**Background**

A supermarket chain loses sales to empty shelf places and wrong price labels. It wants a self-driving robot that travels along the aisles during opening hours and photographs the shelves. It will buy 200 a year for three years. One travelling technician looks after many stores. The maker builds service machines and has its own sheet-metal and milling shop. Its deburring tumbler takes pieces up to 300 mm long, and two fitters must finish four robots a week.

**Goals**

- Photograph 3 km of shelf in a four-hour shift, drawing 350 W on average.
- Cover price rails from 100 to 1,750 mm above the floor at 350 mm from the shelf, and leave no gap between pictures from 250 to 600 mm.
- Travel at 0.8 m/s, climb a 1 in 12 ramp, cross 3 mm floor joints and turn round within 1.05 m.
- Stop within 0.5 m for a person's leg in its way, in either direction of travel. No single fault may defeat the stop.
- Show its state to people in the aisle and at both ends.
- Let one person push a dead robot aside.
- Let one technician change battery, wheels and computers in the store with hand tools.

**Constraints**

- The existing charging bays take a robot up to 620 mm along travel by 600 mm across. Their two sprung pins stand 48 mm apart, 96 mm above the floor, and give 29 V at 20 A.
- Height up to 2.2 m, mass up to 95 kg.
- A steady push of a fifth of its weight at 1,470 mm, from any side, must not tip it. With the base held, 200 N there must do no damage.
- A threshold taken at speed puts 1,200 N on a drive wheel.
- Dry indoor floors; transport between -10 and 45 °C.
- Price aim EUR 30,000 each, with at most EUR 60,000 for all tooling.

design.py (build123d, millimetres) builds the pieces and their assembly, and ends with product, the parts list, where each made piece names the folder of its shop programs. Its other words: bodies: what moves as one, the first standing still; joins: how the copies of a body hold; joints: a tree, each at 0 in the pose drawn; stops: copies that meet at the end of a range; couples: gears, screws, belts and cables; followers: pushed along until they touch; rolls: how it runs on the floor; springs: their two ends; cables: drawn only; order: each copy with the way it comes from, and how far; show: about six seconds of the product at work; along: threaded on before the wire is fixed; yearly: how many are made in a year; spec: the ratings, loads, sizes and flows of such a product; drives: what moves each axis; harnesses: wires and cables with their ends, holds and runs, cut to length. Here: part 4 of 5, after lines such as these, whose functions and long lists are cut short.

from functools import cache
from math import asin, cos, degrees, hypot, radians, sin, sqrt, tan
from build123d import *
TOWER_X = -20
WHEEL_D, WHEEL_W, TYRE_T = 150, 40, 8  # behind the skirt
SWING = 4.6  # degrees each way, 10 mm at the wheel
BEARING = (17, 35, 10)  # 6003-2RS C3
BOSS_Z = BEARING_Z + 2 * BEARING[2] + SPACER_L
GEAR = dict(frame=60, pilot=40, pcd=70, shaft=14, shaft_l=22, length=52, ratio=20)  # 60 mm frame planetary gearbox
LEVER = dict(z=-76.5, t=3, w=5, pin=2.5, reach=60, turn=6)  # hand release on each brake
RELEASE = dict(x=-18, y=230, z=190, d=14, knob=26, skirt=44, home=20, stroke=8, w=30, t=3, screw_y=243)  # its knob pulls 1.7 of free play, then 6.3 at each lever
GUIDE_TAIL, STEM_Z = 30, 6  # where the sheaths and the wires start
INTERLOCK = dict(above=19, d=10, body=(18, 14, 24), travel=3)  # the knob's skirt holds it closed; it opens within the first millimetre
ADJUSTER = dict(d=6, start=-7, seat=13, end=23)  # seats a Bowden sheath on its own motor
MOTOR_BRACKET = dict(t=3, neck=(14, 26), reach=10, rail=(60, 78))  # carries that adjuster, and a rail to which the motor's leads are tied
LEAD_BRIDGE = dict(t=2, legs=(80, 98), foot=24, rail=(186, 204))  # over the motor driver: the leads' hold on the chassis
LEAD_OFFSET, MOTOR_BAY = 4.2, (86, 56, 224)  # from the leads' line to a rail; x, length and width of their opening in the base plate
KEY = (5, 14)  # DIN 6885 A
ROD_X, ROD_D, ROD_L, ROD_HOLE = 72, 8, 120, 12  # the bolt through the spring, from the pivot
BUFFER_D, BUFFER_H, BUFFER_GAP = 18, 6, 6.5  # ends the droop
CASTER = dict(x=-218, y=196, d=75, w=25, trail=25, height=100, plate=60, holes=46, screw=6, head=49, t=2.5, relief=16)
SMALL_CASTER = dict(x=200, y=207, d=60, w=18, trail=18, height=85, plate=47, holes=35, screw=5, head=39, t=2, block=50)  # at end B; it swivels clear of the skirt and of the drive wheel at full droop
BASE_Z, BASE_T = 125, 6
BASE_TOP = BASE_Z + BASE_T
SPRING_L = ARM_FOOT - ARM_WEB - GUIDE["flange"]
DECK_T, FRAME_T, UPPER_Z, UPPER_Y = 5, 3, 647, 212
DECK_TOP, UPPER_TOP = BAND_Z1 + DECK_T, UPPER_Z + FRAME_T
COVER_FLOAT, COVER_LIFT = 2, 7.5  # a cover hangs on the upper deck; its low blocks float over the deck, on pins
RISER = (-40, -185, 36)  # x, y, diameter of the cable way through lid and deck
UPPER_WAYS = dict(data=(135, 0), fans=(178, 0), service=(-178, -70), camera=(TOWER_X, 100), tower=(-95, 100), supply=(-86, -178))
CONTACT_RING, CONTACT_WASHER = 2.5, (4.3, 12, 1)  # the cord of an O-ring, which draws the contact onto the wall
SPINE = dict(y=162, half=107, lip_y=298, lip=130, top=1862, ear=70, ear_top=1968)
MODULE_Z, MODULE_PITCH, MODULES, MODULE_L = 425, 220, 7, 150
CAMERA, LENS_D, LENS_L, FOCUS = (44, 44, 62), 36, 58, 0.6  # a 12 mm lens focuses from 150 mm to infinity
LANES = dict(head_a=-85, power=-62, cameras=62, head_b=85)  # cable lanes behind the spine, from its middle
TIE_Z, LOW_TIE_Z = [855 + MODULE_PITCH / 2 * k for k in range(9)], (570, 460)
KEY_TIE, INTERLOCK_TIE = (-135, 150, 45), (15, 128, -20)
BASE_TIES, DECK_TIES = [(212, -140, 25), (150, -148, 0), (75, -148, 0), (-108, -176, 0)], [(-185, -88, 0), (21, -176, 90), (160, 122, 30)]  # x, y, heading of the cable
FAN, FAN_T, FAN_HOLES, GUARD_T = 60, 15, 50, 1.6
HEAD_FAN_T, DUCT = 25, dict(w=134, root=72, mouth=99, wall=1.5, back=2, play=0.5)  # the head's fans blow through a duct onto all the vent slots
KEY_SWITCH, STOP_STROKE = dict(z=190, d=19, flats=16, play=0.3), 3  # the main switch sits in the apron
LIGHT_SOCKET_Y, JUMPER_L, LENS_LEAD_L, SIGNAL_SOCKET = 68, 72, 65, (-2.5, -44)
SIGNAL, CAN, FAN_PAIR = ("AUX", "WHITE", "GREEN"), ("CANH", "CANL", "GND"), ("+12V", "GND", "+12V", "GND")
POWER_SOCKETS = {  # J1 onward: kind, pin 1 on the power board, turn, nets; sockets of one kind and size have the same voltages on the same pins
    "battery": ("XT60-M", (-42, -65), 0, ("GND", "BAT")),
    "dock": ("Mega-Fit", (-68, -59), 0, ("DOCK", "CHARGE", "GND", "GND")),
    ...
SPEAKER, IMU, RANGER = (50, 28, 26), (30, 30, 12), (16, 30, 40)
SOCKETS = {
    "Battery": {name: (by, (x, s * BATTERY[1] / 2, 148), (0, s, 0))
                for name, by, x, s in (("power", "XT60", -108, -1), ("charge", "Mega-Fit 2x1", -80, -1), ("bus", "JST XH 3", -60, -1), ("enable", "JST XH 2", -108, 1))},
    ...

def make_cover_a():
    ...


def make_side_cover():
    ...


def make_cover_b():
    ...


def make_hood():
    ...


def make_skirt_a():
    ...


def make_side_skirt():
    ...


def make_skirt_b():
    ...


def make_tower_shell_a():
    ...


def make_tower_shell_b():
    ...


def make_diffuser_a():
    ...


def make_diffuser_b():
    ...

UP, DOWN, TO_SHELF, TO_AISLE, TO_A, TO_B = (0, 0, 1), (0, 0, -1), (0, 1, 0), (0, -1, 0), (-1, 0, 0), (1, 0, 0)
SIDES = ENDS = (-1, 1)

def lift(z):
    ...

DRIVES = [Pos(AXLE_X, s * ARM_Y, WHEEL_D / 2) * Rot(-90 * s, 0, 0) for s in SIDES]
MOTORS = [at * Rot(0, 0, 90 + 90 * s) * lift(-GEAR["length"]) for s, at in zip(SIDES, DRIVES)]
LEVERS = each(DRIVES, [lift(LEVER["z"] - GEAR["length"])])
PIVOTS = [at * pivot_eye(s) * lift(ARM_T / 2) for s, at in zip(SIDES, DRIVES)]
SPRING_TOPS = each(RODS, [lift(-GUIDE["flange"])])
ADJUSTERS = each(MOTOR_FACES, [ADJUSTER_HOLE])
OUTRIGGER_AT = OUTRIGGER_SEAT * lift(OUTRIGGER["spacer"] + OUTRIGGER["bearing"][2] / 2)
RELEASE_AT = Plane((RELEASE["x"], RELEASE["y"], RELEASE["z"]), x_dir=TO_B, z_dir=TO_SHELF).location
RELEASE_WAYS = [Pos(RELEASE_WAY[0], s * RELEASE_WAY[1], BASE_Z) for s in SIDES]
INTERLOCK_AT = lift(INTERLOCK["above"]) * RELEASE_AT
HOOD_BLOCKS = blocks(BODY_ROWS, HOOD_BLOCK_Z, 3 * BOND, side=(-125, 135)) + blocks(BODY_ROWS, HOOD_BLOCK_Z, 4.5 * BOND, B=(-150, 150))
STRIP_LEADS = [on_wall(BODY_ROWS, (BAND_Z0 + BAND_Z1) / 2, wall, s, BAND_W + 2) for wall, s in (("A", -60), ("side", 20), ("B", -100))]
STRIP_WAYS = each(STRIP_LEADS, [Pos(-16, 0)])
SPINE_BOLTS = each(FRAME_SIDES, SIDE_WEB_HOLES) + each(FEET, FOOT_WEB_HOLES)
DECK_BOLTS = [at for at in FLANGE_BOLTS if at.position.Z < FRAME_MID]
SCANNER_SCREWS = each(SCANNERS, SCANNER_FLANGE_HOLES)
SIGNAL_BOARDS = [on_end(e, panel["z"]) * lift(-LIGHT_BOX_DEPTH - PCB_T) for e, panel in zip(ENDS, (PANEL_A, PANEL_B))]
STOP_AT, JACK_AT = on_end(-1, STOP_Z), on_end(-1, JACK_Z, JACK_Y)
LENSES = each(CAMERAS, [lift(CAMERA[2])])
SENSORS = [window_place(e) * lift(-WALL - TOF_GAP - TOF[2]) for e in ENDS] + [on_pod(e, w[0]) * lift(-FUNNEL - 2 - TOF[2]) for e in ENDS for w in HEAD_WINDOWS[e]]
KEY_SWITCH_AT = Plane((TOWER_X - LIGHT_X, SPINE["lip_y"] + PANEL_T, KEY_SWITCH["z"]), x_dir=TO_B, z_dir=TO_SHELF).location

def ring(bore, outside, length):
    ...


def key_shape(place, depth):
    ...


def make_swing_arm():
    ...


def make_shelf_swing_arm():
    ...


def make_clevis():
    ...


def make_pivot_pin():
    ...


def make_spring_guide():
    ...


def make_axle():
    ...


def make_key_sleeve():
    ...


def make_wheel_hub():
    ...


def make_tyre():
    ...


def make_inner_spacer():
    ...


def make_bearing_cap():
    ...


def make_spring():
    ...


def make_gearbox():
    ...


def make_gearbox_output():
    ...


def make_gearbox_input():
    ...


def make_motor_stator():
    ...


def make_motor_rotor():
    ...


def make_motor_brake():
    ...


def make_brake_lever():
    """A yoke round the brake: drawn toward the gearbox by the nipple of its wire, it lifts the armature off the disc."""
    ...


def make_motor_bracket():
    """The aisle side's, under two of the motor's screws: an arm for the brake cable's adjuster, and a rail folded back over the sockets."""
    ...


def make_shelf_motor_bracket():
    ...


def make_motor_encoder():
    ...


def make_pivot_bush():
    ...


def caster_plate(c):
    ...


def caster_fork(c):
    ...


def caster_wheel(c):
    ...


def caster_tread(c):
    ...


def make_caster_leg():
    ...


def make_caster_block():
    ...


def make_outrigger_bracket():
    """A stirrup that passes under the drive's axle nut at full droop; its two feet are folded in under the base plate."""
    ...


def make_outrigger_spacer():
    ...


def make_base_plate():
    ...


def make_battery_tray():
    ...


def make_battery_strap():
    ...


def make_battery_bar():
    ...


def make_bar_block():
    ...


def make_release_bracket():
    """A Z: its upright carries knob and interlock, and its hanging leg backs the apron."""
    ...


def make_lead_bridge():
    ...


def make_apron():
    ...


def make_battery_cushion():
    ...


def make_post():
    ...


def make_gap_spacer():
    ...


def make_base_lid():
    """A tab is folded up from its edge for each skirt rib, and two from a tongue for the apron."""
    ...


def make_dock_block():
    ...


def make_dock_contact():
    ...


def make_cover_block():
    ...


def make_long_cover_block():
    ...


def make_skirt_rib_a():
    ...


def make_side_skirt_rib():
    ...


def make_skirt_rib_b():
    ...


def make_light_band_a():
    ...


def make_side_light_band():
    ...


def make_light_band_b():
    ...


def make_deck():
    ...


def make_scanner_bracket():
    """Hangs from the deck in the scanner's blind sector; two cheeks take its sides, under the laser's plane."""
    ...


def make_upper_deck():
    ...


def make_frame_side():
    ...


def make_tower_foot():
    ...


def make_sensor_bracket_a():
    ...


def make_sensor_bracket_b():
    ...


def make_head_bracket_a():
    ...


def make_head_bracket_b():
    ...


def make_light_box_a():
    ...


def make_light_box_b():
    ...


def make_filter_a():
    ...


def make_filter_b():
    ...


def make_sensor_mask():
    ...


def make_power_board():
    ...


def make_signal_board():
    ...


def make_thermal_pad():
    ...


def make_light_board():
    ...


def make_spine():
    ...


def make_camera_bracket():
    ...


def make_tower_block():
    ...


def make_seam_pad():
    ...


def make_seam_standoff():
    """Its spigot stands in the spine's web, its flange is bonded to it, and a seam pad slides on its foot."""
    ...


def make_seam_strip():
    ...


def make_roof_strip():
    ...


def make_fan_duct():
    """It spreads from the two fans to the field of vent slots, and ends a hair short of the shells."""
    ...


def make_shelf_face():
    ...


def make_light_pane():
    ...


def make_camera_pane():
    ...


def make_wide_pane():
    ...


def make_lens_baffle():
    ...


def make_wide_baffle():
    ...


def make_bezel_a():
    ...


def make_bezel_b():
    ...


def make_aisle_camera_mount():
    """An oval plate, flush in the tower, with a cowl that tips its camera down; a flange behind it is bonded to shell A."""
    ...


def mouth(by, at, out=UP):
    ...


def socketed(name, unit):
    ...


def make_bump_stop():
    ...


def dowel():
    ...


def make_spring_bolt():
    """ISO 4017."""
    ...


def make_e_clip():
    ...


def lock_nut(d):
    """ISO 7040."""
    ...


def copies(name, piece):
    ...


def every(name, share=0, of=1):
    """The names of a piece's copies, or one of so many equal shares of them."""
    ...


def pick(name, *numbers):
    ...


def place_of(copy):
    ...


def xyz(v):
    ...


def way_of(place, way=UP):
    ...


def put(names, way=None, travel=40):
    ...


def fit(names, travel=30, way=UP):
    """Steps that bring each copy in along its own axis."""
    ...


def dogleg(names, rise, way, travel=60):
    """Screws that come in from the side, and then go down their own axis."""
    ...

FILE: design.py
def aside(name, *steps):
    return [{"group": name, "steps": sum(steps, [])}]


# ================================================================ bodies, joints and joins
BODIES, JOINTS, JOINS, STOPS, COUPLES, DRIVEN, SPRINGS, ROLLING, ORDER = {"chassis": ["Base plate-1"]}, [], [], [], [], [], [], [], []


def hinge(name, on, place, axis=TO_SHELF, **more):
    JOINTS.append({"name": name, "type": "hinge", "on": on, "moves": name, "at": xyz(place), "axis": list(axis), **more})


def join(names, to, how):
    JOINS.extend([name, to, how] for name in ([names] if isinstance(names, str) else names))


MOTOR_BRACKETS = ["Motor bracket-1", "Shelf motor bracket-1"]

for k, (side, swing_arm) in enumerate((("aisle", "Swing arm-1"), ("shelf", "Shelf swing arm-1"))):
    def own(*names):
        return [copy for name in names for copy in every(name, k, 2)]

    arm, wheel, rotor, lever, n = f"{side} arm", f"{side} wheel", f"{side} rotor", f"{side} brake lever", k + 1
    BODIES[arm] = [swing_arm] + own("Pivot bush", "Bearing outer ring", "Bearing cap", "Cap screw", "Gearbox", "Gearbox screw", "Motor screw", "Motor stator", "Motor brake", "Motor encoder")
    BODIES[arm] += [MOTOR_BRACKETS[k]] + own("Motor bracket screw", "Cable adjuster", "Adjuster nut")
    BODIES[wheel] = own("Axle", "Key sleeve", "Gearbox output", "Key", "Bearing inner ring", "Inner spacer", "Wheel hub", "Tyre", "Axle washer", "Axle nut")
    BODIES[rotor], BODIES[lever] = own("Motor rotor", "Gearbox input"), own("Brake lever")
    hinge(arm, "chassis", PIVOTS[k], range=[-SWING, SWING])  # a wheel drops only where the floor does
    hinge(wheel, arm, DRIVES[k] * lift(BOSS_Z))
    hinge(rotor, arm, MOTORS[k])
    hinge(lever, arm, LEVERS[k], (DOWN, UP)[k], range=[0, LEVER["turn"]])
    STOPS += [{"joint": arm, "at": at, "between": [swing_arm, buffer]} for at, buffer in zip((-SWING, SWING), own("Bump stop", "Buffer"))]
    COUPLES.append({"follows": rotor, "drive": wheel, "ratio": GEAR["ratio"], "between": own("Gearbox input", "Gearbox output"), "unit": True})
    COUPLES.append({"follows": lever, "drive": "brake release", "ratio": LEVER["turn"] / RELEASE["stroke"], "cable": True})
    DRIVEN.append({"joint": wheel, "by": own("Motor stator", "Motor rotor"), "rated": 4, "peak": 12, "speed": 780, "brake": True})
    SPRINGS.append({"copy": f"Spring-{n}", "from": [arm, xyz(SPRING_TOPS[k] * lift(-SPRING_L))], "to": ["chassis", xyz(SPRING_TOPS[k])]})
    ROLLING.append([wheel, f"Tyre-{n}"])
    join(own("Pivot bush"), swing_arm, "press")
    join(own("Bearing inner ring"), f"Axle-{n}", "press")
    join(own("Clevis dowel"), f"Clevis-{n}", "press")
    join(own("Key sleeve"), f"Axle-{n}", "glue")  # retaining compound; collar and gearbox also trap it
    join(own("Buffer"), f"Spring bolt-{n}", "press")  # the rubber ring is stretched on
    join(own("Tyre"), f"Wheel hub-{n}", "overmould")
    inner, outer = ([own("Bearing inner ring")[i], own("Bearing outer ring")[i]] for i in (0, 1))
    ORDER += aside(f"{side} gearmotor", put(own("Gearbox", "Gearbox output", "Gearbox input")), fit(own("Motor stator", "Motor rotor", "Motor brake", "Brake lever", "Motor encoder"), 30, DOWN),
                   dogleg(own("Motor screw"), 15, TO_A), put(MOTOR_BRACKETS[k], TO_B), dogleg(own("Motor bracket screw"), 19, TO_B),
                   fit(own("Adjuster nut"), 10), fit(own("Cable adjuster"), 15), fit(own("Key")[0], 10, TO_B))
    ORDER += aside(wheel, put(own("Wheel hub")), [{"put": own("Tyre"), "in_place": "poured"}])  # pressed and vulcanised on
    ORDER += aside(f"{side} spring bolt", put(own("Spring bolt")), put(own("Rod washer"), UP, ROD_L + 5), put(own("Buffer"), UP, ROD_L + 5))
    ORDER += aside(
        f"{side} drive", put(swing_arm), fit(own("Pivot bush")), fit(inner, 40), fit(own("Inner spacer")[0]), fit(outer),
        fit(own("Bearing cap")), fit(own("Cap screw")), fit(own("Axle"), 110, DOWN), fit(own("Key sleeve"), 30, DOWN),
        put(f"@{side} gearmotor", way_of(DRIVES[k], DOWN)), fit(own("Gearbox screw"), 50),
        fit(own("Inner spacer")[1], 55), fit(own("Key")[1], 30, TO_B), put(f"@{wheel}", way_of(DRIVES[k]), 80), fit(own("Axle washer")), fit(own("Axle nut")),
        put(own("Clevis"), UP), fit(own("Clevis dowel")), fit(own("Pivot pin"), 65), fit(own("Pin clip"), 20, TO_A),
        fit(own("Spring")), fit(own("Spring guide"), 50), put(f"@{side} spring bolt", DOWN, ROD_L + 5))  # the bolt starts with the spring free, and winds it up on the bench

CASTER_UNITS = [[f"{kind} {part}-{n}" for part in ("plate", "fork", "wheel", "tread")] for kind in ("Caster", "Small caster") for n in (1, 2)]
for k, (_, swivel, *roller) in enumerate(CASTER_UNITS, 1):
    BODIES[f"swivel {k}"], BODIES[f"caster {k}"] = [swivel], roller
    hinge(f"swivel {k}", "chassis", place_of(swivel) * lift((CASTER if k < 3 else SMALL_CASTER)["height"] - 12), UP)
    hinge(f"caster {k}", f"swivel {k}", place_of(roller[0]))
    ROLLING.append([f"caster {k}", roller[1]])

OUTRIGGER_UNIT = [f"Outrigger {part}-1" for part in ("bearing", "wheel", "tread")]
BODIES["outrigger"] = OUTRIGGER_UNIT[1:]
hinge("outrigger", "chassis", OUTRIGGER_AT)
ROLLING.append(["outrigger", OUTRIGGER_UNIT[2]])
join(every("Outrigger dowel"), "Outrigger bracket-1", "press")
ORDER += aside("outrigger", put("Outrigger bracket-1"), fit(every("Outrigger dowel")), fit("Outrigger spacer-1"), fit(OUTRIGGER_UNIT), fit("Outrigger axle screw-1", 45))

BARRELS, CELLS = every("Wide lens barrel") + every("Lens barrel"), every("Wide focus cell") + every("Focus cell")
BAFFLES = every("Wide baffle") + every("Lens baffle")
for k in range(1, MODULES + 1):
    name, pair = f"focus {k}", [BARRELS[k - 1], CELLS[k - 1]]
    BODIES[name] = pair[1:]
    JOINTS.append({"name": name, "type": "slide", "on": "chassis", "moves": name, "at": xyz(LENSES[k - 1]), "axis": list(TO_SHELF), "range": [-FOCUS, FOCUS]})
    STOPS += [{"joint": name, "at": at, "between": pair} for at in (-FOCUS, FOCUS)]
    DRIVEN.append({"joint": name, "by": pair, "rated": 1, "peak": 2, "speed": 30})
    join(BAFFLES[k - 1], pair[0], "glue")
    ORDER += aside(f"module {k}", put(f"Camera bracket-{k}"), fit(f"Camera-{k}", 120), fit(every("Camera screw", k - 1, MODULES)), fit(pair, 60),
                   *[fit(every(part, k - 1, MODULES)) for part in ("Thermal pad", "Light board", "Light screw")])

STOP_UNIT, KEY_UNIT = ["Stop button-1", "Stop button cap-1"], ["Key switch-1", "Key switch barrel-1"]
BODIES["stop button"], BODIES["main switch"] = STOP_UNIT[1:], KEY_UNIT[1:]
JOINTS.append({"name": "stop button", "type": "slide", "on": "chassis", "moves": "stop button", "at": xyz(STOP_AT), "axis": way_of(STOP_AT), "range": [-STOP_STROKE, 0], "holds_by": STOP_UNIT})
STOPS += [{"joint": "stop button", "at": at, "between": STOP_UNIT} for at in (-STOP_STROKE, 0)]
hinge("main switch", "chassis", KEY_SWITCH_AT, range=[0, 90], holds_by=KEY_UNIT)  # its key is left out

# Pulled and turned, the knob holds both brakes open without power, and lets the interlock break both channels of the stop chain before they lift.
# Each brake has its own cable, whose sheath seats on its own motor, so that the swing arms draw no wire.
RELEASE_UNIT, INTERLOCK_UNIT = ["Release guide-1", "Release knob-1"], ["Interlock switch-1", "Interlock plunger-1"]
BODIES["brake release"], BODIES["interlock"] = RELEASE_UNIT[1:], INTERLOCK_UNIT[1:]
JOINTS.append({"name": "brake release", "type": "slide", "on": "chassis", "moves": "brake release", "at": xyz(RELEASE_AT * lift(RELEASE["home"] - 2)), "axis": list(TO_SHELF), "range": [0, RELEASE["stroke"]], "holds_by": RELEASE_UNIT})
STOPS += [{"joint": "brake release", "at": at, "between": RELEASE_UNIT} for at in (0, RELEASE["stroke"])]
JOINTS.append({"name": "interlock", "type": "slide", "on": "chassis", "moves": "interlock", "at": xyz(INTERLOCK_AT * lift(8)), "axis": list(TO_SHELF), "range": [0, INTERLOCK["travel"]]})
STOPS.append({"joint": "interlock", "at": INTERLOCK["travel"], "between": INTERLOCK_UNIT})
FOLLOWERS = [{"joint": "interlock", "between": [INTERLOCK_UNIT[1], RELEASE_UNIT[1]], "toward": 1}]
BOWDEN_ROUTES = {
    "aisle": [([45, 128, 182], [1, -0.5, -0.1]), ([115, 40, 168], [0, -1, 0]), ([118, -70, 170], [0.1, -1, 0.15]), ([129, -135, 180], [0.15, -1, -0.1])],
    "shelf": [([45, 142, 202], [1, 0, 0.1]), ([112, 165, 186], [0.7, 0.3, -0.65])],
}
BOWDEN = []
for (side, route), s, way, seat, lever in zip(BOWDEN_ROUTES.items(), SIDES, RELEASE_WAYS, ADJUSTERS, LEVERS):
    inward = [0, -s, 0]
    sheath = [["chassis", xyz(RELEASE_AT * Pos(3 * s, 0, -GUIDE_TAIL)), list(TO_AISLE)], *[["chassis", *point] for point in route],
              ["chassis", xyz(way * lift(BASE_T / 2)), list(DOWN)], [f"{side} arm", xyz(seat * lift(ADJUSTER["end"])), inward]]
    wire = [["brake release", xyz(RELEASE_AT * Pos(3 * s, 0, STEM_Z)), list(TO_AISLE)], *sheath, [f"{side} brake lever", xyz(lever * Pos(LEVER["reach"], 0, -LEVER["t"] / 2)), inward]]
    BOWDEN += [{"d": 5, "finish": "black plastic", "through": sheath}, {"d": 1.5, "finish": "steel", "through": wire}]

SPINE_NUTS = every("Clinch nut")[:len(SPINE_BOLTS)] + every("Spine nut")
UPPER_NUTS = every("Clinch nut")[len(SPINE_BOLTS):-len(DECK_BOLTS)] + every("Upper deck nut") + every("Deck nut")
DECK_NUTS = every("Clinch nut")[-len(DECK_BOLTS):] + every("Cover pin")
BLOCK_INSERTS = dict(zip(every("Cover block")[-len(HOOD_BLOCKS):] + every("Tower block") + every("Seam pad"), every("Block insert") + every("Tower insert")))
BONDED = {
    "Cover A-1": pick("Cover block", 1, 2) + every("Long cover block"), "Side cover-1": pick("Cover block", 3, 4, 7, 8), "Cover B-1": pick("Cover block", 5, 6, 9, 10),
    "Hood-1": pick("Cover block", 11, 12, 13, 14), "Skirt A-1": every("Skirt rib A"), "Side skirt-1": every("Side skirt rib"), "Skirt B-1": every("Skirt rib B"),
    **{f"Tower shell {end}-1": every("Tower block", k, 2) + every("Seam pad", k, 2) for k, end in enumerate("AB")},
}
for cover, bonded in BONDED.items():
    join(bonded, cover, "glue")
for bonded, threaded in BLOCK_INSERTS.items():
    join(threaded, bonded, "press")  # these inserts and the dock block's are knurled and melted in
for nuts, sheet in ((SPINE_NUTS, "Spine-1"), (UPPER_NUTS, "Upper deck-1"), (DECK_NUTS, "Deck-1"), (every("Lid nut"), "Base lid-1"),
                    (every("Frame nut"), "Frame side-1"), (every("Dock insert"), "Dock block-1")):
    join(nuts, sheet, "press")
for k, (end, cover) in enumerate((("A", "Cover A-1"), ("B", "Hood-1")), 1):
    join([cover, f"Diffuser {end}-1"], f"Light box {end}-1", "glue")
    join([f"Cover {end}-1", f"Sensor mask-{k}"], f"Filter {end}-1", "glue")
    join(f"Sensor mask-{k + 2}", f"Depth sensor-{k}", "glue")
    join([f"Tower shell {end}-1", f"Eye camera-{k}"], f"Bezel {end}-1", "glue")
    join(f"Blanking plug-{k}", f"Tower shell {end}-1", "snap")
for stud, seat in zip(every("Ball stud"), every("Grommet")):
    join([stud, "Upper deck-1"], seat, "snap")
for name, sheet in (("Upper grommet", "Upper deck-1"), ("Lid grommet", "Base lid-1"), ("Deck grommet", "Deck-1"), ("Strip grommet", "Deck-1"), ("Base grommet", "Base plate-1"), ("Release cap", "Apron-1")):
    join(every(name), sheet, "snap")
join(["Tower shell A-1", "Eye camera-3"], "Aisle camera mount-1", "glue")
ON_FACE = every("Light pane") + every("Camera pane") + every("Wide pane")
join(ON_FACE, "Shelf face-1", "glue")
join(every("Seam standoff"), "Spine-1", "glue")
BANDS = {"Light band A-1": "LED strip A-1", "Side light band-1": "Side LED strip-1", "Light band B-1": "LED strip B-1"}
for length, strip in BANDS.items():
    join(length, strip, "glue")
join("Battery cushion-1", "Battery bar-1", "glue")
join("Service socket-1", "Cover A-1", "snap")
join(["Seam strip-1", "Roof strip-1"], "Tower shell A-1", "glue")


# ================================================================ order of assembly
def cover_group(cover, *steps):
    threaded = [BLOCK_INSERTS[b] for b in BONDED[cover] if b in BLOCK_INSERTS]
    return aside(cover[:-2], put(cover), fit(BONDED[cover], 20, TO_A), fit(threaded, 15), *steps)


def hang(cover, way, travel):
    """A body cover comes in a little high, and drops onto its pins and the upper deck."""
    return [{"put": [cover], "path": [[0, 0, COVER_LIFT], [travel * c for c in way]]}]


def light_panel(k, end):
    way = way_of(SIGNAL_BOARDS[k], DOWN)
    return put(f"Light box {end}-1", way, 30) + put(f"Diffuser {end}-1", (2 * k - 1, 0, 0)) + put(f"Signal board-{k + 1}", way, 20) + fit(every("Signal screw", k, 2), 15)


def sensor_group(bracket, *sensors):
    return aside(bracket, put(bracket + "-1"), *[fit(f"Depth sensor-{k}", 20) + fit(every("Sensor screw", k - 1, len(SENSORS)), 12) for k in sensors])


ORDER += sum([
    aside("dock", put("Dock block-1"), fit(every("Dock insert")), fit(every("Dock contact"), 45), *[fit(every("Contact " + part)) for part in ("sleeve", "ring", "washer", "lock washer", "screw")]),
    sensor_group("Sensor bracket A", 1), sensor_group("Sensor bracket B", 2), sensor_group("Head bracket A", 3), sensor_group("Head bracket B", 4, 5),
    *[aside(f"scanner {end}", put(f"Scanner bracket-{k + 1}"), fit(f"Laser scanner-{k + 1}", 90, TO_B), fit(every("Scanner screw", k, 2))) for k, end in enumerate("AB")],  # a jig holds its plane parallel to the flange; medium thread locker
    aside("deck", put("Deck-1"), fit(DECK_NUTS + every("Deck grommet") + every("Strip grommet")),
          put("@scanner A", DOWN), put("@scanner B", DOWN), fit(every("Deck unit screw")[:len(SCANNER_SCREWS)]), fit(every("Air filter")), fit(every("Filter screw")), fit(every("Standoff"))),
    aside("lid", put("Base lid-1"), fit(every("Lid nut") + every("Lid grommet"), 10)),
    aside("upper deck", put("Upper deck-1"), fit(UPPER_NUTS + every("Grommet") + every("Upper grommet")), put(["Navigation computer-1", *every("Aerial")], UP), put(["Network switch-1", "Speaker-1", "Fan-1", "Fan-2"], UP),
          fit(every("Fan guard")), put("@Sensor bracket A", UP), put("@Sensor bracket B", UP), fit(every("Upper unit screw") + every("Fan screw"))),
    aside("tower", put("Spine-1"), fit(SPINE_NUTS + every("Cable window grommet") + every("Lead window grommet")), put(every("Seam standoff"), TO_AISLE), fit(every("Shelf ranger"), 60), fit(every("Ranger screw")),
          *[put(f"@module {k + 1}", TO_SHELF, 150) for k in range(MODULES)], fit(every("Module screw")), fit(BAFFLES), fit(every("Head fan")), fit(every("Head fan screw"), 40),
          put("Fan duct-1", TO_AISLE), fit(every("Duct screw"), 40),
          put("@Head bracket A", TO_A), put("@Head bracket B", TO_B), fit(every("Head screw")), put(every("Tower foot"), TO_AISLE), fit(every("Spine bolt")[-4:])),
    cover_group("Cover A-1", light_panel(0, "A"), fit(["Filter A-1", "Service socket-1"], 50), fit("Sensor mask-1", 15), fit(STOP_UNIT, 50), fit("Stop button nut-1", 45)),
    cover_group("Cover B-1", fit("Filter B-1", 5), fit("Sensor mask-2", 15)),
    cover_group("Hood-1", light_panel(1, "B"), fit(every("Ball stud"))),
    cover_group("Tower shell A-1", put("Aisle camera mount-1", TO_SHELF), fit("Eye camera-3"), put("Bezel A-1", TO_A), fit(["Eye camera-1", "Blanking plug-1"]),
                put("Seam strip-1", TO_SHELF, 20), put("Roof strip-1", DOWN, 20)),
    cover_group("Tower shell B-1", put("Bezel B-1", TO_B), fit(["Eye camera-2", "Blanking plug-2"])),
    *[cover_group(name) for name in ("Side cover-1", "Skirt A-1", "Side skirt-1", "Skirt B-1")],
    # the base: every screw of the drives, casters, outrigger and posts goes in with medium thread locker
    put("Base plate-1"), put(every("Bump stop"), DOWN), fit(every("Base grommet")), fit(every("Post")), fit(every("Post screw")), put(every("Caster block"), DOWN),
    put(every("Caster leg"), DOWN), fit(every("Leg screw")), *[put(unit, DOWN) for unit in CASTER_UNITS],
    [{"put": every("Small caster screw")[k::2], "path": [[0, 0, -14], [0, 8 * s, 0], [0, 0, -60]]} for k, s in enumerate(SIDES)],
    [{"put": every("Caster screw")[k::2], "path": [[0, 0, -36], [0, 8 * s, 0], [0, 0, -70]]} for k, s in enumerate(SIDES)],
    put("@aisle drive", DOWN, 120), put("@shelf drive", DOWN, 120), fit(every("Clevis screw")), fit(every("Rod nut")),
    [{"put": ["@outrigger"], "path": [[0, 0, -BASE_T - 2], [0, 70, 0]]}], fit(every("Outrigger screw")),
    put("@dock", DOWN, 70), put(["Motor driver-1", "Battery tray-1", "Release bracket-1"], UP, 120), put(every("Battery strap") + every("Bar block"), UP, 120),
    fit(every("Dock screw") + every("Driver screw") + every("Strap screw") + every("Release screw") + every("Bar block screw"), 40), put("Lead bridge-1", UP, 80), fit(every("Bridge screw")),
    fit(INTERLOCK_UNIT, 30, DOWN), fit("Interlock nut-1"), fit(RELEASE_UNIT, 40), fit("Release nut-1", 35),
    put("@lid", UP), fit(every("Gap spacer")), put("@deck", UP, 90), fit(every("Deck screw"), 80),
    put("Battery-1", TO_A, 350), aside("battery bar", put("Battery bar-1"), fit("Battery cushion-1")), put("@battery bar", TO_A, 80), fit(every("Bar screw")),
    # frame and tower
    put("@tower", UP), put(["Power board-1", "Inertial sensor-1"], UP), fit(every("Board screw") + every("Deck unit screw")[-2:]),
    aside("frame side", put("Frame side-1"), fit(every("Frame nut"))), put("@frame side", TO_A, 30), put("Frame side-2", TO_B, 30),
    dogleg(every("Deck bolt", 0, 3), 15, TO_A), dogleg(every("Deck bolt", 1, 3), 15, TO_B), dogleg(every("Deck bolt", 2, 3), 120, TO_AISLE, 400),
    fit(every("Spine bolt")[:-4], 15), put("Vision computer-1", UP), fit(every("Deck unit screw")[len(SCANNER_SCREWS):-2]),
    put("@upper deck", TO_AISLE, 150), fit(every("Upper bolt"), 15), fit(every("Sensor mask", 1, 2), 15),
    # covers: skirt A opens to the battery, skirt B to the motor driver, the side skirt to the aisle wheel, apron and skirt B to the outrigger and the wheel behind it,
    # the shelf face to the cameras, hood and side cover to fuses and computers
    *[put(f"@Tower shell {end}", way, 190) + fit(every("Seam washer", k, 2), 170) + fit(every("Seam screw", k, 2), 170) for k, (end, way) in enumerate((("A", TO_A), ("B", TO_B)))],
    aside("shelf face", put("Shelf face-1"), put(ON_FACE, TO_AISLE)), put("@shelf face", TO_SHELF), fit(every("Face screw") + every("Slide washer")), fit(every("Slide screw")),
    *[aside(length[:-2], put(length), put(BANDS[length], UP)) + put("@" + length[:-2], way, 150) for length, way in zip(BANDS, (TO_A, TO_AISLE, TO_B))], fit(every("Band screw")),
    put("@Skirt A", TO_A, 150), put("@Skirt B", TO_B, 190), put("@Side skirt", TO_AISLE, 80), fit(every("Skirt screw"), 50),
    hang("@Cover A", TO_A, 170), hang("@Cover B", TO_B, 190), hang("@Side cover", TO_AISLE, 80), fit(every("High cover screw"), 100),
    [{"put": ["@Hood"], "path": [[0, 0, 330], [0, -520, 0]]}],
    aside("apron", put("Apron-1"), fit(KEY_UNIT), fit("Key switch nut-1"), fit("Release cap-1")), put("@apron", TO_SHELF, 50), fit(every("Apron screw")),
], [])


# ================================================================ wiring
# The key switch turns the battery's output on and off through its management board, which reports charge, current and temperature over CAN.
# The dock (29 V, 20 A) feeds only the battery's charge port, through F2 25 A and an ideal diode: with the key off the robot charges and stays off.
# Rails, all from the power board, behind the pack's 40 A fuse (25.6 V, 29 V on charge): drives F3 25 A (11 A, 20 A peak) through the 30 A relays K1 and K2;
# all else F1 20 A: image computer F4 7.5 A; navigation computer and network F5 7.5 A; shelf lights F6 5 A; signal lights, stop chain, brakes and converters F7 3 A;
# 12 V 2 A for the four fans; 5 V 1 A for the rangers, the inertial sensor, the transistors' gates and the dimming lines; 3.3 V for the controller.
# Each motor's phases (6 A, 15 A peak), brake (0.3 A) and Hall sensors with encoder reach the motor driver by their own three leads.
# The stop chain has two channels, each through the stop button, the brake release's interlock and two relays, which a safety output of scanner A (K6, K7) and of scanner B (K4, K5) hold in.
# Each feeds one drive relay and one safe-torque-off input of the driver, and either cuts the brakes' own supply (K3), so that they close.
# Each scanner guards the way before its own end: its long field, unless the controller, which reads the wheels' speed, asks for the short one. The controller also drops the relays at a jolt or a stalled wheel.
# The brakes stop the robot at 1.6 m/s2 at most, with 58 N m against the 99 that keep all casters down, and hold it on a slope of 14%.
# K1 closes first and charges the driver through a resistor; the controller reads the voltage behind each relay, and doesn't start if one has welded.
# The laser scanners take their power from F7 and send their data to the network hub. Shelf cameras take power and data from the hub (PoE), and are triggered over it;
# each camera drives its focus motor by the lens's lead.
# Depth sensors and small cameras hang on the navigation computer's USB; CAN runs from it through the power board to the motor driver, and both ends terminate it.
FREE_LENGTHS = {  # mm from each end or hold to the next, in the order of the runs
    **{f"{part} {n}": lengths for part, lengths in dict(Stator=[23, 175, 21], Brake=[29, 170, 26], Encoder=[28.5, 170, 25.5]).items() for n in (1, 2)},
    "Main switch lead": [140, 190], "Signal B lead": [835], "Dock lead": [77, 135], "Scanner A lead": [220], "Scanner B lead": [155, 195],
    "Base": [145, 115, 110, 120, 59, 66, 78, 175, 190, 225, 125, 170, 155, 175, 130, 130, 180, 145, 95, 125, 200],
    "Computers": [65, 65, 75, 215, 190, 130, 140, 270], "Vision lead": [335],
    "Inertial lead": [125], "Low ranger lead": [405], "Stop lead": [165], "Signal A lead": [230], "LED strip A": [165, 90],
    "Side LED strip": [105, 80], "LED strip B": [235, 335], "Speaker lead": [145], "Vision link": [400], "Scanner A link": [730], "Scanner B link": [735], "Navigation link": [175],
    "Service link": [610], "Body sensor A": [225], "Body sensor B": [280], "Lights A": [350], "Lights B": [350], "Camera 1": [520], "Camera 2": [290], "Camera 3": [280],
    "Tower cameras": [230, 230, 230, 230, 111, 111, 111, 111, 111, 111, 250, 240, 235, 235],
    "Head A": [140, 170, 220, 140, 111, 111, 111, 111, 111, 111, 111, 111, 205, 140, 135, 140],
    "Head B": [135, 95, 175, 140, 111, 111, 111, 111, 111, 111, 111, 111, 205, 140, 135, 140],
    "Tower fans and ranger": [195, 215, 245, 111, 111, 111, 111, 111, 111, 111, 111, 340, 115, 195, 70, 70],
    "Body fans": [100, 105, 430],
}
HARNESSES = []
FRAME_BUILT = "Upper bolt-1"
PATCH, USB = {"kind": "slim Cat6 patch cable", "d": 4}, {"kind": "USB cable", "d": 3, "amps": 0.4}
SIGNAL_WIRES = [("AWG24 red", 0.3), ("AWG24 white", 0.2), ("AWG24 green", 0.2)]
SENSOR_WIRES = [(f"AWG26 {colour}", 0.1) for colour in ("red", "yellow", "blue", "black")]
CAN_WIRES = [(f"AWG24 {colour}", 0.05) for colour in ("yellow", "green", "black")]
SCANNER_WIRES = [(f"AWG24 {colour}", 0.2) for colour in ("red", "orange", "violet", "grey", "black")]
SCANNER_PINS = (1, 2, 4, 5, 3)  # supply, both safety outputs, field choice and 0 V on the scanner's A-coded M12 socket, to IEC 60947-5-2
STOP_WIRES = [("AWG22 red", 0.7), ("AWG22 orange", 0.7), ("AWG22 red", 0.1), ("AWG22 violet", 0.1)]


def end_on(copy, by, at, out=UP, **more):
    place = place_of(copy) * mouth(by, at, out)
    return {"on": copy, "by": by, "at": xyz(place), "out": way_of(place), "row": way_of(place, TO_B), **more}


def plug(copy, name=None, **more):
    sockets = SOCKETS[copy.rpartition("-")[0]]
    return end_on(copy, *sockets[name or next(iter(sockets))], **more)


def power(name):
    return {"board": "Power board-1", "ref": f"J{list(POWER_SOCKETS).index(name) + 1}", "keyed": "marked sleeve; like sockets have like voltages on like pins"}


def hub(name):
    return plug("Network switch-1", name, keyed="any port serves")


def usb(k):
    return plug("Navigation computer-1", f"usb {k}", keyed="any port serves")


def wires(socket, a, b, kinds, pins=None):
    """Wires from a socket of the power board: pin to pin, or to these pins of the far plug in turn."""
    return [[net, f"{a}.{k}", f"{b}.{pins[k - 1] if pins else k}", *kind] for k, (net, kind) in enumerate(zip(POWER_SOCKETS[socket][3], kinds), 1)]


def pair(size, amps):
    return [(f"{size} black", amps), (f"{size} red", amps)]


def fork(at, along):
    return {"at": list(at), "along": list(along)}


def tied(copy, spot, z):
    return {"tie": copy, **fork((*spot[:2], z), way_of(Rot(0, 0, spot[2]), TO_B))}


def harness(name, after, ends, runs, holds=None, **content):
    """A run is its ends, holds and points in turn, or these and a cover."""
    lengths, laid = iter(FREE_LENGTHS.get(name, ())), []
    for run in runs:
        stops, cover = run if isinstance(run, tuple) else (run, None)
        via = [item for stop in stops[:-1] for item in ((stop, next(lengths, 0)) if isinstance(stop, str) else (list(stop),))] + stops[-1:]
        laid.append({"via": via, "cover": cover} if cover else via)
    HARNESSES.append({"name": name, "after": after, "ends": ends, "holds": holds or {}, "runs": laid, **content})


def cable(name, kind, a, points, b, after=FRAME_BUILT):
    harness(name, after, {"a": a, "b": b}, [["a", *points, "b"]], cables=[{**kind, "from": "a", "to": "b"}])


def lead(socket, kinds, points, to, after=FRAME_BUILT, pins=None):
    harness(socket[0].upper() + socket[1:] + " lead", after, {"a": power(socket), "b": to}, [(["a", *points, "b"], "twisted")], wires=wires(socket, "a", "b", kinds, pins))


def lane(name, sizes):
    """Ties down a lane behind the spine, for a bundle of these sizes from the lowest tie up, and the run through them."""
    holds = {f"t{k}": {"tie": "Spine-1", **fork((TOWER_X + LANES[name], SPINE["y"] - d / 2 - 1.2, z), DOWN)} for k, (z, d) in enumerate(zip(TIE_Z, sizes))}
    return holds, list(holds)[::-1]


def through(way, dx=0, dy=0):
    """Points up through a hole of the upper deck."""
    return [(UPPER_WAYS[way][0] + dx, UPPER_WAYS[way][1] + dy, UPPER_Z + dz) for dz in (-25, 25)]


# ---- Base
for n, bracket in enumerate(MOTOR_BRACKETS, 1):  # each lead is tied over both its plugs, and rolls in a loop between the ties
    for part, d in dict(stator=6.6, brake=3.6, encoder=3.6).items():
        ends = {"a": plug(f"Motor {part}-{n}"), "b": plug("Motor driver-1", f"{part} {n}", keyed="marked sleeve")}
        (x0, y0, _), (x1, y1, _), shift = ends["a"]["at"], ends["b"]["at"], d / 2 + 0.8 - LEAD_OFFSET
        holds = {"arm": {"tie": bracket, **fork((x0 - shift, y0, WHEEL_D / 2 + sum(MOTOR_BRACKET["rail"]) / 2), UP)},
                 "bridge": {"tie": "Lead bridge-1", **fork((x1 + shift, y1, sum(LEAD_BRIDGE["rail"]) / 2), DOWN)}}
        loop = ["a", "arm", (x0 + 2, y0, 200), ((x0 + x1) / 2, (y0 + y1) / 2, 230), "bridge", "b"]
        if part == "encoder":
            nets = zip(("+5V", "GND", "HALL_U", "HALL_V", "HALL_W", "A", "B", "INDEX"), ("red", "black", "yellow", "green", "blue", "white", "brown", "grey"))
            cores = [[net, str(k), str(k), colour, 0.05] for k, (net, colour) in enumerate(nets, 1)]
            harness(f"Encoder {n}", "Bridge screw-1", ends, [loop], holds, cables=[{"kind": "8x0.08 screened robot cable", "d": 3.6, "from": "a", "to": "b", "cores": cores}])
        else:
            nets = [(p, f"AWG16 {colour} silicone", 6) for p, colour in zip("UVW", ("yellow", "green", "blue"))] if part == "stator" else [("BRAKE", "AWG22 red silicone", 0.3), ("GND", "AWG22 black silicone", 0.3)]
            harness(f"{part.title()} {n}", "Bridge screw-1", ends, [(loop, "braid")], holds, wires=[[net, f"a.{k}", f"b.{k}", *kind] for k, (net, *kind) in enumerate(nets, 1)])

DOCK_PLUG = {"by": "XT60", "at": [240, -82, 146], "row": list(TO_B)}
harness(  # its lugs go under the contact screws on the bench; it meets the base harness in a plug pair behind skirt B
    "Dock lead", "Contact washer-1",
    {"plug": {**DOCK_PLUG, "out": list(TO_SHELF), "mates": "Base.dock", "after": "Board screw-1"},
     **{name: {"on": copy, "by": "ring M4", "at": xyz(place_of(copy) * lift(CONTACT_WASHER[2])), "out": list(UP), "row": list(TO_A)} for name, copy in zip(("minus", "plus"), every("Contact washer"))}},
    [["minus", (252, -25, 128), (244, -42, 145), "plug"], ["plus", (252, 24, 128), (246, 5, 154), (240, -35, 153), "plug"]],
    wires=[["GND", "minus.1", "plug.1", "AWG12 black silicone", 20], ["DOCK", "plus.1", "plug.2", "AWG12 red silicone", 20]])
harness(
    "Base", "Board screw-1",
    {"battery": plug("Battery-1"), "charge": plug("Battery-1", "charge"), "gauge": plug("Battery-1", "bus"), "driver": plug("Motor driver-1", "power"), "control": plug("Motor driver-1", "control"),
     "j1": power("battery"), "j2": power("dock"), "j3": power("drive"), "j4": power("drive control"), "j22": power("battery bus"),
     "j23": power("release"), "interlock": end_on("Interlock switch-1", "spade 2.8", (0, 0, -RELEASE["t"] - INTERLOCK["body"][2]), DOWN, pitch=4.5),
     "dock": {**DOCK_PLUG, "out": list(TO_AISLE), "mates": "Dock lead.plug"}},
    [["battery", (-192, -170, 184), (-150, -180, 146), "tie3"], ["charge", (-168, -160, 182), (-145, -174, 146), "tie3"], (["gauge", (-156, -148, 184), (-142, -168, 148), "tie3"], "twisted"),
     (["tie3", (-66, -182, 152), (-43, -193, 184), "post"], "braid"), ["dock", (235, -120, 141), "tie0"],
     (["tie0", (185, -148, 137), "tie1", "tie2", (30, -150, 146), (-8, -158, 158), (-33, -186, 180), "post"], "braid"),
     ["driver", (190, -58, 200), (203, -120, 176), (182, -146, 144), "tie1"], (["control", (188, -32, 206), (198, -78, 210), (202, -124, 182), (180, -146, 148), "tie1"], "twisted"),
     (["post", (RISER[0], RISER[1] - 4, 250), (*RISER[:2], 295), "deck"], "braid"),
     ["deck", (-44, -168, 388), (-53, -125, 388), "j1"], ["deck", (-54, -168, 378), (-82, -120, 376), "j2"], ["deck", (-28, -168, 384), (2, -126, 386), "j3"],
     (["deck", (-39, -166, 362), (-34, -122, 356), "j4"], "twisted"), (["deck", (-33, -166, 360), (-13, -124, 352), "j22"], "twisted"),
     (["deck", (-22, -178, 366), (35, -135, 372), "j23"], "twisted"),
     (["interlock", (-22, 165, 203), (-34, 145, 172), (-15, 138, 140), "side", (43, 100, 135), "bay0", "bay1", (42, -112, 138), (5, -150, 178), (-30, -184, 190), "post"], "twisted")],
    {"post": {"tie": "Post-3", **fork((-40, -195, 212), UP)}, **{f"tie{k}": tied("Base plate-1", spot, BASE_TOP + (5, 7.5, 7.5, 7.5)[k]) for k, spot in enumerate(BASE_TIES)},
     "side": tied("Base plate-1", INTERLOCK_TIE, BASE_TOP + 3), **{f"bay{k}": {"by": "tape", "on": "Base plate-1", **fork((46, y, BASE_TOP + 2.6), TO_AISLE)} for k, y in enumerate((50, -70))},
     "deck": fork((*RISER[:2], 330), UP)},
    wires=wires("battery", "j1", "battery", pair("AWG12 silicone", 25)) + wires("drive", "j3", "driver", pair("AWG12 silicone", 20)) + wires("battery bus", "j22", "gauge", CAN_WIRES)
    + wires("drive control", "j4", "control", CAN_WIRES + [("AWG24 orange", 0.02), ("AWG24 violet", 0.02), ("AWG24 red", 0.6), ("AWG24 black", 0.6)])
    + [[net, f"j2.{pin}", end, f"AWG12 {'black' if net == 'GND' else 'red'} silicone", 20] for pin, (net, end) in enumerate(zip(POWER_SOCKETS["dock"][3], ("dock.2", "charge.2", "dock.1", "charge.1")), 1)]
    + wires("release", "j23", "interlock", STOP_WIRES))
harness("Main switch lead", "@apron", {"a": plug("Battery-1", "enable"), "b": end_on("Key switch-1", "spade 2.8", (0, 0, -26), DOWN, pitch=6)},
        [(["a", (-192, 108, 180), "tie", (-100, 195, 152), (-90, 232, 183), "b"], "twisted")], {"tie": tied("Base plate-1", KEY_TIE, BASE_TOP + 2.6)},
        wires=[["ENABLE", "a.1", "b.1", "AWG22 orange", 0.01], ["ENABLE_RETURN", "a.2", "b.2", "AWG22 brown", 0.01]])

# ---- Body
harness(
    "Computers", FRAME_BUILT,
    {"j6": power("navigation"), "j7": power("network"), "j8": power("navigation bus"), "nav": plug("Navigation computer-1", "power"), "bus": plug("Navigation computer-1", "bus"), "hub": plug("Network switch-1", "power")},
    [["j6", "low"], ["j7", "low"], (["j8", "low"], "twisted"), (["low", (-108, -110, 460), (-120, -170, 510), "frame", *through("supply"), "high"], "braid"),
     ["high", (-70, -160, 750), (-65, -122, 750), "nav"], (["high", (-65, -160, 752), (-42, -122, 750), "bus"], "twisted"), ["high", (-72, -150, 775), (-60, -40, 760), "hub"]],
    {"low": fork((-99, -75, 390), UP), "frame": {"tie": "Frame side-1", **fork((-123, -178, 555), UP)}, "high": fork((*UPPER_WAYS["supply"][:2], 715), UP)},
    wires=wires("navigation", "j6", "nav", pair("AWG18", 2)) + wires("network", "j7", "hub", pair("AWG18", 2)) + wires("navigation bus", "j8", "bus", CAN_WIRES))
lead("vision", pair("AWG18", 4.6), [(58, -72, 420), (85, -100, 525), (135, -120, 555)], plug("Vision computer-1", "power"))
lead("inertial", SENSOR_WIRES, [(-5, 25, 350), (-18, 75, 348)], plug("Inertial sensor-1"))
lead("scanner A", SCANNER_WIRES, [(-92, -56, 368), (-128, -52, 385), (-163, -47, 358)], plug("Laser scanner-1", "outputs"), pins=SCANNER_PINS)
harness("Scanner B lead", FRAME_BUILT, {"a": power("scanner B"), "b": plug("Laser scanner-2", "outputs")},
        [(["a", (62, -46, 352), (92, -38, 360), (102, -12, 340), "frame", (100, 66, 328), (135, 82, 334), (190, 80, 338), "b"], "twisted")],
        {"frame": {"by": "tape", "on": "Frame side-2", **fork((TOWER_X + SPINE["half"] + FRAME_T + 2.6, 30, DECK_TOP + 25), TO_SHELF)}}, wires=wires("scanner B", "a", "b", SCANNER_WIRES, SCANNER_PINS))
lead("low ranger", SENSOR_WIRES, [(-38, 25, 400), (-38, 125, 505), (-42, 172, 520), (-105, 208, 535)], plug("Shelf ranger-1"))
lead("stop", STOP_WIRES, [(-112, -22, 368), (-175, -4, 383)], end_on("Stop button-1", "spade 2.8", (0, 0, -42), DOWN, pitch=5), "@Cover A")
lead("signal A", SIGNAL_WIRES, [(-112, -7, 400), (-180, -2, 472)], {"board": "Signal board-1", "ref": "J1"}, "@Cover A")
lead("signal B", SIGNAL_WIRES, [(60, -5, 420), (95, 5, 520), (160, 8, 575), *through("fans", 0, 6), (172, 25, 735), (160, 70, 790), (130, 75, 860), (115, 35, 860), (135, 12, 812), (172, 3, 788)],
     {"board": "Signal board-2", "ref": "J1"})  # its loop lets the hood rise far enough for a hand to reach the plug

STRIP_ROUTES = {"strip A": [(-106, -44, 354), (-136, -76, 354), (-160, -87, 312), "tie"], "side strip": [(22, -122, 345), (21, -150, 312), "tie"],
                "strip B": [(40, 28, 362), (92, 78, 360), (130, 105, 316), "tie", (194, 132, 308), (226, 114, 308), (250, 70, 310)]}
for (socket, points), strip, at, way, spot in zip(STRIP_ROUTES.items(), BANDS.values(), STRIP_LEADS, STRIP_WAYS, DECK_TIES):
    ends = {"a": power(socket), "b": {"on": strip, "by": "lead", "at": xyz(at), "out": way_of(at, TO_A), "row": way_of(at, TO_SHELF)}}
    harness(strip[:-2], "Band screw-1", ends, [(["a", *points, xyz(way * Pos(-6, 0, 15)), "b"], "twisted")], {"tie": tied("Deck-1", spot, DECK_TOP + 2.6)}, wires=wires(socket, "a", "b", SIGNAL_WIRES))


def fan_leads(socket, name, t, amps):
    ends = {f"fan{k}": end_on(copy, "lead", (0, -FAN / 2, t / 2), TO_AISLE) for k, copy in enumerate(every(name))}
    return {"fans": power(socket), **ends}, [[net, f"fans.{k + 1}", f"fan{k // 2}.{k % 2 + 1}", "AWG26 " + ("red", "black")[k % 2], amps] for k, net in enumerate(FAN_PAIR)]


ends, leads = fan_leads("body fans", "Fan", FAN_T, 0.13)
harness("Body fans", FRAME_BUILT, ends, [["fan0", (166, -42, 680), (174, -16, 712), "y"], ["fan1", (164, 40, 680), (172, 8, 712), "y"], (["y", (176, -4, 630), (155, -12, 570), (92, -24, 520), (60, -26, 420), "fans"], "twisted")],
        {"y": fork((176, -4, 692), DOWN)}, wires=leads)
harness("Speaker lead", FRAME_BUILT, {"a": plug("Navigation computer-1", "audio"), "b": end_on("Speaker-1", "lead", (0, 0, SPEAKER[2]))}, [(["a", (24, -128, 740), (21, -180, 730), "b"], "twisted")],
        wires=[["AUDIO_P", "a.1", "b.1", "AWG24 red", 0.6], ["AUDIO_N", "a.2", "b.2", "AWG24 black", 0.6]])
cable("Vision link", PATCH, plug("Vision computer-1", "net"), [*through("data", -3, -5), (115, -12, 755), (60, -15, 762)], hub("vision"))
cable("Scanner A link", PATCH, plug("Laser scanner-1"), [(-176, -72, 450), *through("service", 2, -5), (-160, -64, 775), (-55, -24, 790)], hub("scanner_a"))
cable("Scanner B link", PATCH, plug("Laser scanner-2"), [(226, 82, 480), (195, 40, 555), *through("data", 3, 5), (120, 0, 775), (45, -14, 790)], hub("scanner_b"))
cable("Navigation link", PATCH, plug("Navigation computer-1", "net"), [(0, -98, 768), (0, -32, 765)], hub("navigation"))
cable("Service link", PATCH, plug("Service socket-1"), [(-190, -25, 350), (-182, -58, 450), *through("service", -2, 4), (-160, -55, 755), (-100, -22, 765)], hub("service"), "@Cover A")
cable("Body sensor A", USB, plug("Depth sensor-1"), [(-200, -60, 857), (-115, -75, 800)], usb(1))
cable("Body sensor B", USB, plug("Depth sensor-2"), [(238, -58, 716), (160, -75, 765), (70, -75, 775)], usb(8))

# ---- Tower
for k, (name, x) in enumerate((("A", TOWER_X - 75), ("B", TOWER_X + 75))):
    column = every("Light board")[k::2]
    kinds = [("AWG22 red", 1.7), ("AWG22 yellow", 0.01), ("AWG22 black", 1.7)]
    harness(f"Lights {name}", FRAME_BUILT, {"a": power(f"lights {name}"), "b": {"board": column[0], "ref": "J1"}}, [(["a", (x, 35, 368), (x, 165, 378), (x, 215, 335), (x, 255, 318), "b"], "twisted")],
            wires=[[net, f"a.{pin}", f"b.{pin}", *kind] for pin, (net, kind) in enumerate(zip(("LIGHTS", f"DIM_{name}>DIM", "GND"), kinds), 1)])
    for n, (low, high) in enumerate(zip(column, column[1:]), 1):
        FREE_LENGTHS[f"Jumper {name}{n}"] = [JUMPER_L]
        harness(f"Jumper {name}{n}", "Module screw-1", {end: {"board": copy, "ref": ref, "keyed": "either way round is right"} for end, copy, ref in (("a", low, "J2"), ("b", high, "J1"))}, [["a", xyz(place_of(low) * Pos(0, -MODULE_PITCH / 2, -4)), "b"]],
                wires=[[net, f"a.{4 - pin}", f"b.{pin}", *kind] for pin, (net, kind) in enumerate(zip(("LIGHTS", "DIM", "GND"), kinds), 1)])

LENS_WIRES = (("+5V", "red"), ("SDA", "yellow"), ("SCL", "blue"), ("GND", "black"))
for k, barrel in enumerate(BARRELS, 1):
    FREE_LENGTHS[f"Lens lead {k}"] = [LENS_LEAD_L]
    harness(f"Lens lead {k}", barrel, {"a": end_on(barrel, "lead", (0, -LENS_D / 2 - 2, 15), TO_AISLE), "b": plug(f"Camera-{k}", "lens")}, [(["a", xyz(place_of(barrel) * Pos(0, -46, -1)), "b"], "twisted")],
            wires=[[net, f"a.{pin}", f"b.{pin}", f"AWG28 {colour}", 0.15] for pin, (net, colour) in enumerate(LENS_WIRES, 1)])

cable("Camera 1", PATCH, plug("Camera-1"), [(TOWER_X, 200, 510), (TOWER_X, 120, 565), *through("camera"), (-35, 80, 750), (-72, 25, 758)], hub("camera 1"))
cable("Camera 2", PATCH, plug("Camera-2"), [(-24, 198, 732), (-45, 110, 768), (-58, 35, 762)], hub("camera 2"))
cable("Camera 3", PATCH, plug("Camera-3"), [(TOWER_X, 198, 782), (-22, 140, 772), (-38, 35, 765)], hub("camera 3"))
holds, trunk = lane("cameras", (10.6, 10, 10, 8, 8, 4, 4))
HIGH_CAMERAS = range(4, MODULES + 1)
harness("Tower cameras", FRAME_BUILT, {**{f"c{k}": plug(f"Camera-{k}") for k in HIGH_CAMERAS}, **{f"h{k}": hub(f"camera {k}") for k in HIGH_CAMERAS}},
        [[f"c{k}", *[(TOWER_X + u, y, TIE_Z[2 * k - 8] + dz) for u, y, dz in ((3, 202, 152), (10, 165, 118), (28, 151, 85), (56, 154, 40))], f"t{2 * k - 8}"] for k in HIGH_CAMERAS] + [trunk]
        + [["t0", (10 * k - 30, 135, 805), (20 * k - 100, 40, 770), f"h{k}"] for k in HIGH_CAMERAS], holds, cables=[{**PATCH, "from": f"c{k}", "to": f"h{k}"} for k in HIGH_CAMERAS])

HEADS = {
    "head_a": (2, {"Depth sensor-3": [(-155, 171, 1967), (-125, 165, 1940)], "Eye camera-1": [(-120, 263, 1918), (-108, 225, 1925), (-106, 172, 1908)], "Eye camera-3": [(-24, 180, 1868), (-60, 210, 1880), (-96, 200, 1906), (-102, 172, 1904)]}),
    "head_b": (5, {"Depth sensor-4": [(116, 171, 1957), (85, 165, 1935)], "Depth sensor-5": [(108, 171, 1912), (80, 161, 1905)], "Eye camera-2": [(86, 264, 1912), (68, 225, 1922), (66, 172, 1908)]}),
}
for name, (port, sensors) in HEADS.items():
    (holds, trunk), x = lane(name, [6.3] * len(TIE_Z)), TOWER_X + LANES[name]
    harness(name[:4].title() + " " + name[-1].upper(), FRAME_BUILT, {**{f"s{k}": plug(copy, keyed="any lead that reaches serves") for k, copy in enumerate(sensors)}, **{f"u{k}": usb(port + k) for k in range(len(sensors))}},
            [[f"s{k}", *points, "top"] for k, points in enumerate(sensors.values())] + [["top", *trunk, (x, 135, 812), "foot"]] + [["foot", (20 * (port + k) - 110, -62, 782), f"u{k}"] for k in range(len(sensors))],
            {**holds, "top": fork((x, 157, SPINE["top"] + 8), DOWN), "foot": fork((20 * port - 90, 5, 805), TO_AISLE)}, cables=[{**USB, "from": f"s{k}", "to": f"u{k}"} for k in range(len(sensors))])

(holds, trunk), (ends, leads) = lane("power", [4] * len(TIE_Z)), fan_leads("tower fans", "Head fan", HEAD_FAN_T, 0.38)
harness("Tower fans and ranger", FRAME_BUILT, {**ends, "j": power("high ranger"), "ranger": plug("Shelf ranger-2")},
        [(["fan0", (-49, 177, 1876), (-38, 163, 1848), (-46, 153, 1818), (-76, 156, 1780), "t8"], "twisted"), (["fan1", (8, 177, 1876), (-2, 163, 1840), (-20, 153, 1808), (-72, 154, 1776), "t8"], "twisted"),
         (["ranger", (-108, 215, 1840), (-50, 182, 1838), (-40, 160, 1832), (-62, 153, 1795), "t8"], "twisted"),
         ([*trunk, (-85, 148, 790), *through("tower")[::-1], "low0", "low1", (-76, 90, 420), (-67, 25, 412), "foot"], "braid"), ["foot", "fans"], ["foot", "j"]],
        {**holds, **{f"low{k}": {**holds["t0"], "at": [*holds["t0"]["at"][:2], z]} for k, z in enumerate(LOW_TIE_Z)}, "foot": fork((-65, 13, 385), DOWN)}, wires=leads + wires("high ranger", "j", "ranger", SENSOR_WIRES))

if __name__ == "__main__":
    assembly = Compound(children=[
        *copies("Base plate", make_base_plate()),  # Base plate
        *copies("Cover A", make_cover_a()),  # Cover A
        *copies("Side cover", make_side_cover()),  # Side cover
        *copies("Cover B", make_cover_b()),  # Cover B
        *copies("Hood", make_hood()),  # Hood
        *copies("Tower shell A", make_tower_shell_a()),  # Tower shell A
        *copies("Tower shell B", make_tower_shell_b()),  # Tower shell B
        *copies("Skirt A", make_skirt_a()),  # Skirt A
        *copies("Side skirt", make_side_skirt()),  # Side skirt
        *copies("Skirt B", make_skirt_b()),  # Skirt B
        *copies("Diffuser A", make_diffuser_a()),  # Diffuser A
        *copies("Diffuser B", make_diffuser_b()),  # Diffuser B
        *copies("Light band A", make_light_band_a()),  # Light band A
        *copies("Side light band", make_side_light_band()),  # Side light band
        *copies("Light band B", make_light_band_b()),  # Light band B
        *copies("Bezel A", make_bezel_a()),  # Bezel A
        *copies("Bezel B", make_bezel_b()),  # Bezel B
        *copies("Dock block", make_dock_block()),  # Dock block
        *copies("Light box A", make_light_box_a()),  # Light box A
        *copies("Light box B", make_light_box_b()),  # Light box B
        *copies("Aisle camera mount", make_aisle_camera_mount()),  # Aisle camera mount
        *copies("Filter A", make_filter_a()),  # Filter A
        *copies("Filter B", make_filter_b()),  # Filter B
        *copies("Sensor mask", make_sensor_mask()),  # Sensor mask
        *copies("Cover block", make_cover_block()),  # Cover block
        *copies("Long cover block", make_long_cover_block()),  # Long cover block
        *copies("Skirt rib A", make_skirt_rib_a()),  # Skirt rib A
        *copies("Side skirt rib", make_side_skirt_rib()),  # Side skirt rib
        *copies("Skirt rib B", make_skirt_rib_b()),  # Skirt rib B
        *copies("Tower block", make_tower_block()),  # Tower block
        *copies("Seam pad", make_seam_pad()),  # Seam pad
        *copies("Seam standoff", make_seam_standoff()),  # Seam standoff
        *copies("Seam strip", make_seam_strip()),  # Seam strip
        *copies("Roof strip", make_roof_strip()),  # Roof strip
        *copies("Fan duct", make_fan_duct()),  # Fan duct
        *copies("Swing arm", make_swing_arm()),  # Swing arm
        *copies("Shelf swing arm", make_shelf_swing_arm()),  # Shelf swing arm
        *copies("Clevis", make_clevis()),  # Clevis
        *copies("Pivot pin", make_pivot_pin()),  # Pivot pin
        *copies("Spring guide", make_spring_guide()),  # Spring guide
        *copies("Spring", make_spring()),  # Spring
        *copies("Axle", make_axle()),  # Axle
        *copies("Key sleeve", make_key_sleeve()),  # Key sleeve
        *copies("Wheel hub", make_wheel_hub()),  # Wheel hub
        *copies("Tyre", make_tyre()),  # Tyre
        *copies("Inner spacer", make_inner_spacer()),  # Inner spacer
        *copies("Bearing cap", make_bearing_cap()),  # Bearing cap
        *copies("Caster block", make_caster_block()),  # Caster block
        *copies("Caster leg", make_caster_leg()),  # Caster leg
        *copies("Outrigger bracket", make_outrigger_bracket()),  # Outrigger bracket
        *copies("Outrigger spacer", make_outrigger_spacer()),  # Outrigger spacer
        *copies("Battery tray", make_battery_tray()),  # Battery tray
        *copies("Battery strap", make_battery_strap()),  # Battery strap
        *copies("Battery bar", make_battery_bar()),  # Battery bar
        *copies("Bar block", make_bar_block()),  # Bar block
        *copies("Battery cushion", make_battery_cushion()),  # Battery cushion
        *copies("Release bracket", make_release_bracket()),  # Release bracket
        *copies("Motor bracket", make_motor_bracket()),  # Motor bracket
        *copies("Shelf motor bracket", make_shelf_motor_bracket()),  # Shelf motor bracket
        *copies("Lead bridge", make_lead_bridge()),  # Lead bridge
        *copies("Scanner bracket", make_scanner_bracket()),  # Scanner bracket
        *copies("Post", make_post()),  # Post
        *copies("Gap spacer", make_gap_spacer()),  # Gap spacer
        *copies("Dock contact", make_dock_contact()),  # Dock contact
        *copies("Base lid", make_base_lid()),  # Base lid
        *copies("Deck", make_deck()),  # Deck
        *copies("Shelf face", make_shelf_face()),  # Shelf face
        *copies("Apron", make_apron()),  # Apron
        *copies("Upper deck", make_upper_deck()),  # Upper deck
        *copies("Spine", make_spine()),  # Spine
        *copies("Sensor bracket A", make_sensor_bracket_a()),  # Sensor bracket A
        *copies("Sensor bracket B", make_sensor_bracket_b()),  # Sensor bracket B
        *copies("Head bracket A", make_head_bracket_a()),  # Head bracket A
        *copies("Head bracket B", make_head_bracket_b()),  # Head bracket B
        *copies("Frame side", make_frame_side()),  # Frame side
        *copies("Tower foot", make_tower_foot()),  # Tower foot
        *copies("Camera bracket", make_camera_bracket()),  # Camera bracket
        *copies("Light pane", make_light_pane()),  # Light pane
        *copies("Camera pane", make_camera_pane()),  # Camera pane
        *copies("Wide pane", make_wide_pane()),  # Wide pane
        *copies("Lens baffle", make_lens_baffle()),  # Lens baffle
        *copies("Wide baffle", make_wide_baffle()),  # Wide baffle
        *copies("Thermal pad", make_thermal_pad()),  # Thermal pad
        *copies("Power board", make_power_board()),  # Power board
        *copies("Signal board", make_signal_board()),  # Signal board
        *copies("Light board", make_light_board()),  # Light board
        *copies("Gearbox", make_gearbox()),  # Gearbox
        *copies("Gearbox output", make_gearbox_output()),  # Gearbox output
        *copies("Gearbox input", make_gearbox_input()),  # Gearbox input
        *copies("Motor stator", socketed("Motor stator", make_motor_stator())),  # Motor stator
        *copies("Motor rotor", make_motor_rotor()),  # Motor rotor
        *copies("Motor brake", socketed("Motor brake", make_motor_brake())),  # Motor brake
        *copies("Brake lever", make_brake_lever()),  # Brake lever
        *copies("Motor encoder", socketed("Motor encoder", make_motor_encoder())),  # Motor encoder
        *copies("Bearing inner ring", ring(BEARING[0], 22.8, BEARING[2])),  # Bearing inner ring
        *copies("Bearing outer ring", ring(22.9, BEARING[1], BEARING[2])),  # Bearing outer ring
        *copies("Key", key_shape(Location(), KEY[0])),  # Key
        *copies("Pivot bush", make_pivot_bush()),  # Pivot bush
        *copies("Pin clip", make_e_clip()),  # Pin clip
        *copies("Buffer", ring(ROD_D - 0.3, BUFFER_D, BUFFER_H)),  # Buffer
        *copies("Bump stop", make_bump_stop()),  # Bump stop
        *copies("Spring bolt", make_spring_bolt()),  # Spring bolt
        *copies("Rod washer", ring(8.4, 16, 1.6)),  # Rod washer
        *copies("Rod nut", lock_nut(8)),  # Rod nut
        *copies("Clevis dowel", dowel()),  # Clevis dowel
        *copies("Outrigger dowel", dowel()),  # Outrigger dowel
        *copies("Cover pin", dowel()),  # Cover pin
        *copies("Axle washer", ring(13, 24, 2.5)),  # Axle washer
        *copies("Axle nut", lock_nut(12)),  # Axle nut
        *copies("Caster plate", caster_plate(CASTER)),  # Caster plate
        *copies("Caster fork", caster_fork(CASTER)),  # Caster fork
        *copies("Caster wheel", caster_wheel(CASTER)),  # Caster wheel
        *copies("Caster tread", caster_tread(CASTER)),  # Caster tread
        *copies("Small caster plate", caster_plate(SMALL_CASTER)),  # Small caster plate
        *copies("Small caster fork", caster_fork(SMALL_CASTER)),  # Small caster fork
        *copies("Small caster wheel", caster_wheel(SMALL_CASTER)),  # Small caster wheel
        *copies("Small caster tread", caster_tread(SMALL_CASTER)),  # Small caster tread
